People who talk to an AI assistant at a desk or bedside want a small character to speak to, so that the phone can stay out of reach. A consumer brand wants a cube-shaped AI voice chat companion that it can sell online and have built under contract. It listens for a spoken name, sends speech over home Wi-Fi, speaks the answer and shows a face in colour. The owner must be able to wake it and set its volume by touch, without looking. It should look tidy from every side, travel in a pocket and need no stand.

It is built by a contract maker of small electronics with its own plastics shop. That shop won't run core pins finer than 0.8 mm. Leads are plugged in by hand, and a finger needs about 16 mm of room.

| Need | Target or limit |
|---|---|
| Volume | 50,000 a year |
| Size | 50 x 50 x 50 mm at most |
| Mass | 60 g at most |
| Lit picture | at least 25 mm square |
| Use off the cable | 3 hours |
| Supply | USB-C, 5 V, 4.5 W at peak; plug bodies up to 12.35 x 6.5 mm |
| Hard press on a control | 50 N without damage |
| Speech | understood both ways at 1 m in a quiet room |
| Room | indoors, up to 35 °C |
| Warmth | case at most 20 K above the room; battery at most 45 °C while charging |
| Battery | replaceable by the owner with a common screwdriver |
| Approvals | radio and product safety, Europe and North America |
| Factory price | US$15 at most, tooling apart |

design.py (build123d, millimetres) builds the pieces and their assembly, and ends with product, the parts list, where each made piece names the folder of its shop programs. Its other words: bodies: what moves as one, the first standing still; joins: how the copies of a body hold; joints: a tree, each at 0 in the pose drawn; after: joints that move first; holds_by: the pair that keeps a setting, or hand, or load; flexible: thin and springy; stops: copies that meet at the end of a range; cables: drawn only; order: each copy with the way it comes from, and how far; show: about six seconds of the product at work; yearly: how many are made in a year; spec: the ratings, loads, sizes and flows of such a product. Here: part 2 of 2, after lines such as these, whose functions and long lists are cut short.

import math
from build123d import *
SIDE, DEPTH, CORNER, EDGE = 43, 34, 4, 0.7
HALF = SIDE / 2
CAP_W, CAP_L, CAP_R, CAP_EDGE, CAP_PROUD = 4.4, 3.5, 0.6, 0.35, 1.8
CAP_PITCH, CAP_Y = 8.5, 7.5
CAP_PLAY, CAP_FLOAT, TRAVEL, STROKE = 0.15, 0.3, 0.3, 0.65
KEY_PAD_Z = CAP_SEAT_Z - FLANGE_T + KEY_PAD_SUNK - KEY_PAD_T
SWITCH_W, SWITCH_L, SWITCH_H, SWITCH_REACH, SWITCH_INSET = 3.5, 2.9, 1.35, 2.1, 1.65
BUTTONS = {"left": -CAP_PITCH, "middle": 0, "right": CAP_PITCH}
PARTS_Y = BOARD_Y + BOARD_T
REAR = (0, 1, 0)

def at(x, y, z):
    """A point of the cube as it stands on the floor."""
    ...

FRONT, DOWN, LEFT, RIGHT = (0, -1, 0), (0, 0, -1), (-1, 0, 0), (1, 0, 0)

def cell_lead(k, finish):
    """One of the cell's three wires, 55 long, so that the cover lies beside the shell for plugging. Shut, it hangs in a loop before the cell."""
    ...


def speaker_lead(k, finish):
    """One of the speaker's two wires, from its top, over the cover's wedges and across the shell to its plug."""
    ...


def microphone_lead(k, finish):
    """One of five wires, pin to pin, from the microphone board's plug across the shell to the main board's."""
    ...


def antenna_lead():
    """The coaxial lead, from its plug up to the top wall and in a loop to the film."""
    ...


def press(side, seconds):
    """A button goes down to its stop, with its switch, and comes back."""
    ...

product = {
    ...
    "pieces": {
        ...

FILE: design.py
        "Display socket": {"bought": "FPC connector, 12 ways, 0.5 pitch, Hirose FH12-12S", "finish": "#d9cfb4 plastic", "grams": 0.2},
        "Cell socket": {"bought": "Molex PicoBlade header 53398-0371, 3 ways, 1 A", "finish": "#e8e2d0 plastic", "grams": 0.1},
        "Cell plug": {"bought": "Molex PicoBlade plug 51021-0300, 3 ways, 1 A", "finish": "white plastic", "grams": 0.1},
        "Speaker socket": {"bought": "JST SH header BM02B-SRSS, 2 ways, 1 A", "finish": "#e8e2d0 plastic", "grams": 0.06},
        "Speaker plug": {"bought": "JST SH plug SHR-02V, 2 ways, 1 A", "finish": "white plastic", "grams": 0.04},
        "Microphone socket": {"bought": "JST SH header BM05B-SRSS, 5 ways, 1 A", "finish": "#e8e2d0 plastic", "grams": 0.1},
        "Microphone plug": {"bought": "JST SH plug SHR-05V, 5 ways, 1 A", "finish": "white plastic", "grams": 0.06},
        "Speaker": {"bought": "boxed speaker 20 x 15 x 6, 8 ohm 1 W", "finish": "black plastic", "grams": 3.5},
        "Cell": {"bought": "lithium polymer cell 802530, 3.7 V 600 mAh, with protection board and 10k thermistor", "finish": "aluminium", "grams": 11},
        "Cell strip": {"bought": "stretch-release adhesive strip 36.5 x 6 x 0.15, with a bare pull tab 12 long", "finish": "white rubber", "grams": 0.03},
        "Antenna": {"bought": "self-adhesive 2.4 GHz film antenna 13 x 8 with coaxial lead", "finish": "black plastic", "grams": 0.1},
        "Antenna plug": {"bought": "U.FL coaxial plug", "finish": "brass", "grams": 0.05},
    },
    "bodies": {"case": ["Shell-1"], **{f"{side} button": [f"Button cap-{n}", f"Button pad-{n}"] for n, side in enumerate(BUTTONS, 1)},
               **{f"{side} switch": [f"Switch plunger-{n}"] for n, side in enumerate(BUTTONS, 1)}},
    "joins": [
        *[[part, "Main board-1", "solder"] for part in ("Switch body-1", "Switch body-2", "Switch body-3", "Radio module-1", "USB socket-1",
                                                        "Display socket-1", "Cell socket-1", "Speaker socket-1", "Microphone socket-1")],
        ["Microphone socket-2", "Microphone board-1", "solder"],
        *[[f"Button pad-{n}", f"Button cap-{n}", "glue"] for n in (1, 2, 3)],
        ["Display gasket-1", "Bezel-1", "glue"], ["Display tape-1", "Main board-1", "glue"], ["Display frame-1", "Display tape-1", "glue"],
        ["Microphone mesh-1", "Microphone board-1", "glue"], ["Microphone gasket-1", "Microphone mesh-1", "glue"], ["Microphone gasket-1", "Shell-1", "glue"],
        ["Speaker mesh-1", "Speaker-1", "glue"], ["Speaker gasket-1", "Speaker mesh-1", "glue"], ["Speaker gasket-1", "Shell-1", "glue"],
        ["Cell strip-1", "Rear cover-1", "glue"], ["Cell-1", "Cell strip-1", "glue"], ["Cell pad-1", "Cell-1", "glue"],
        ["Antenna-1", "Shell-1", "glue"], ["Rating label-1", "Shell-1", "glue"],
        *[[f"{part} plug-1", f"{part} socket-1", "press"] for part in ("Cell", "Speaker", "Microphone")],
        ["Microphone plug-2", "Microphone socket-2", "press"], ["Antenna plug-1", "Radio module-1", "press"],
    ],
    "joints": [joint for n, (side, x) in enumerate(BUTTONS.items(), 1) for joint in (
        {"name": f"{side} switch", "type": "slide", "on": "case", "moves": f"{side} switch", "at": at(x, PARTS_Y + SWITCH_H / 2, KEY_PAD_Z),
         "axis": DOWN, "range": [0, TRAVEL], "holds_by": [f"Switch plunger-{n}", f"Switch body-{n}"]},
        {"name": f"{side} button", "type": "slide", "on": "case", "moves": f"{side} button", "at": at(x, CAP_Y, HALF),
         "axis": DOWN, "range": [-CAP_FLOAT, STROKE], "after": {f"{side} switch": TRAVEL}, "holds_by": [f"Button pad-{n}", f"Switch plunger-{n}"]})],
    "stops": [{"joint": f"{side} {part}", "at": end, "between": pair} for n, side in enumerate(BUTTONS, 1)
              for part, end, pair in (("button", -CAP_FLOAT, [f"Button cap-{n}", "Shell-1"]), ("button", STROKE, [f"Button cap-{n}", "Main board-1"]),
                                      ("switch", TRAVEL, [f"Switch plunger-{n}", f"Switch body-{n}"]))],
    # Rails. VBUS: USB Type-C socket, 5 V, 0.9 A at the peaks of radio and speech while charging, through a 1.1 A resettable fuse and surge diodes.
    #   VBAT: cell, 3.0 to 4.2 V, 0.8 A peak, charged at 0.27 A; its three wires (plus, thermistor, minus) end in the cell plug.
    #   VSYS: VBUS or VBAT, for the amplifier (0.5 A peak) and the converter; a Schottky diode carries it over when USB is pulled.
    #   3V3: step-down converter, 0.6 A peak, for radio module, display and microphone.
    # Heat: a long talk while charging takes 0.5 A and leaves 1.5 W in the case, which warms the skin by 14 K and the cell by about 10.
    # Speaker: amplifier MAX98357A, two wires and the speaker plug. Display: SPI and backlight transistor, through its tail.
    # Microphone board: clock, data, word select, ground and 3V3 through five wires with a plug at each end.
    # Switches: soldered to the main board, read by the module.
    # Antenna: coaxial lead to the module's U.FL jack.
    "cables": [
        cell_lead(-1, "black plastic"), cell_lead(0, "yellow plastic"), cell_lead(1, "red plastic"),
        speaker_lead(-1, "black plastic"), speaker_lead(1, "red plastic"), antenna_lead(),
        *[microphone_lead(k, f"{colour} plastic") for k, colour in enumerate(("yellow", "green", "blue", "black", "red"), -2)],
    ],
    "order": [
        {"group": "electronics", "steps": [
            {"put": ["Main board-1"]},
            {"put": ["Radio module-1", "USB socket-1", "Display socket-1", "Cell socket-1", "Speaker socket-1", "Microphone socket-1"],
             "from": REAR, "travel": 10},
            *[{"put": [f"Switch body-{n}", f"Switch plunger-{n}"], "from": REAR, "travel": 10} for n in (1, 2, 3)]]},
        # The bezel lies on its face. The panel goes into its pocket in plain view, and the board onto the pins.
        {"group": "front", "steps": [
            {"put": ["Bezel-1"]}, {"put": ["Display gasket-1"], "from": REAR, "travel": 10},
            {"put": ["Display-1", "Display frame-1", "Display tail-1"], "from": REAR, "travel": 10},
            {"put": ["Display tape-1"], "from": REAR, "travel": 10},
            # The tail stands up in the board's notch, and is then bent over and locked in its socket
            {"put": ["@electronics"], "from": REAR, "travel": 15}]},
        *[{"group": f"{side} cap", "steps": [{"put": [f"Button cap-{n}"]}, {"put": [f"Button pad-{n}"], "from": DOWN, "travel": 5}]}
          for n, side in enumerate(BUTTONS, 1)],
        {"group": "speaker", "steps": [{"put": ["Speaker-1"]}, {"put": ["Speaker mesh-1"], "from": RIGHT, "travel": 10},
                                       {"put": ["Speaker gasket-1"], "from": RIGHT, "travel": 10}]},
        {"group": "microphone", "steps": [
            {"put": ["Microphone board-1"]}, *[{"put": [part], "from": LEFT, "travel": 10} for part in ("Microphone socket-2", "Microphone plug-2")],
            *[{"put": [part], "from": RIGHT, "travel": 10} for part in ("Microphone mesh-1", "Microphone gasket-1")]]},
        {"group": "back", "steps": [{"put": ["Rear cover-1"]}, *[{"put": [part], "from": FRONT, "travel": 25}
                                                                 for part in ("Cell strip-1", "Cell-1", "Cell pad-1")]]},
        # While the shell is open at both ends, speaker, microphone and antenna are pressed square onto its walls
        {"put": ["Shell-1"]},
        {"put": ["@speaker"], "path": [[-8, 0, 0], [0, 30, 0]]},
        {"put": ["@microphone"], "path": [[-3, 0, 0], [0, 30, 0]]},
        {"put": ["Antenna-1"], "path": [[0, 0, -3], [0, 25, 0]]},
        # The shell lies on its top until the board is in, so that the caps stay
        *[{"put": [f"@{side} cap"], "path": [[0, 0, -7], [0, -15, 0]]} for side in BUTTONS],
        {"put": ["@front"], "from": FRONT, "travel": 20},
        {"put": ["Screw-1", "Screw-2", "Screw-3", "Screw-4"], "from": FRONT, "travel": 15},
        *[{"put": [f"{part} plug-1"], "from": REAR, "travel": 30} for part in ("Antenna", "Microphone", "Speaker", "Cell")],
        {"put": ["@back"], "from": REAR, "travel": 25},
        {"put": ["Screw-5", "Screw-6"], "from": REAR, "travel": 15},
        {"put": ["Rating label-1"], "from": DOWN, "travel": 10},
    ],
    "show": [*press("middle", 0.5), {"light": True, "seconds": 1}, *press("right", 0.5), *press("left", 0.5), *press("middle", 1)],
    "spec": {
        "size": [SIDE, DEPTH, SIDE + CAP_PROUD],
        "grams": 47,
        "volts": 5, "watts": 4.5, "run_hours": 3,  # watts: the inlet's peak
        "loads": [{"joint": f"{side} button", "newtons": 50} for side in BUTTONS],  # a hard thumb
    },
}
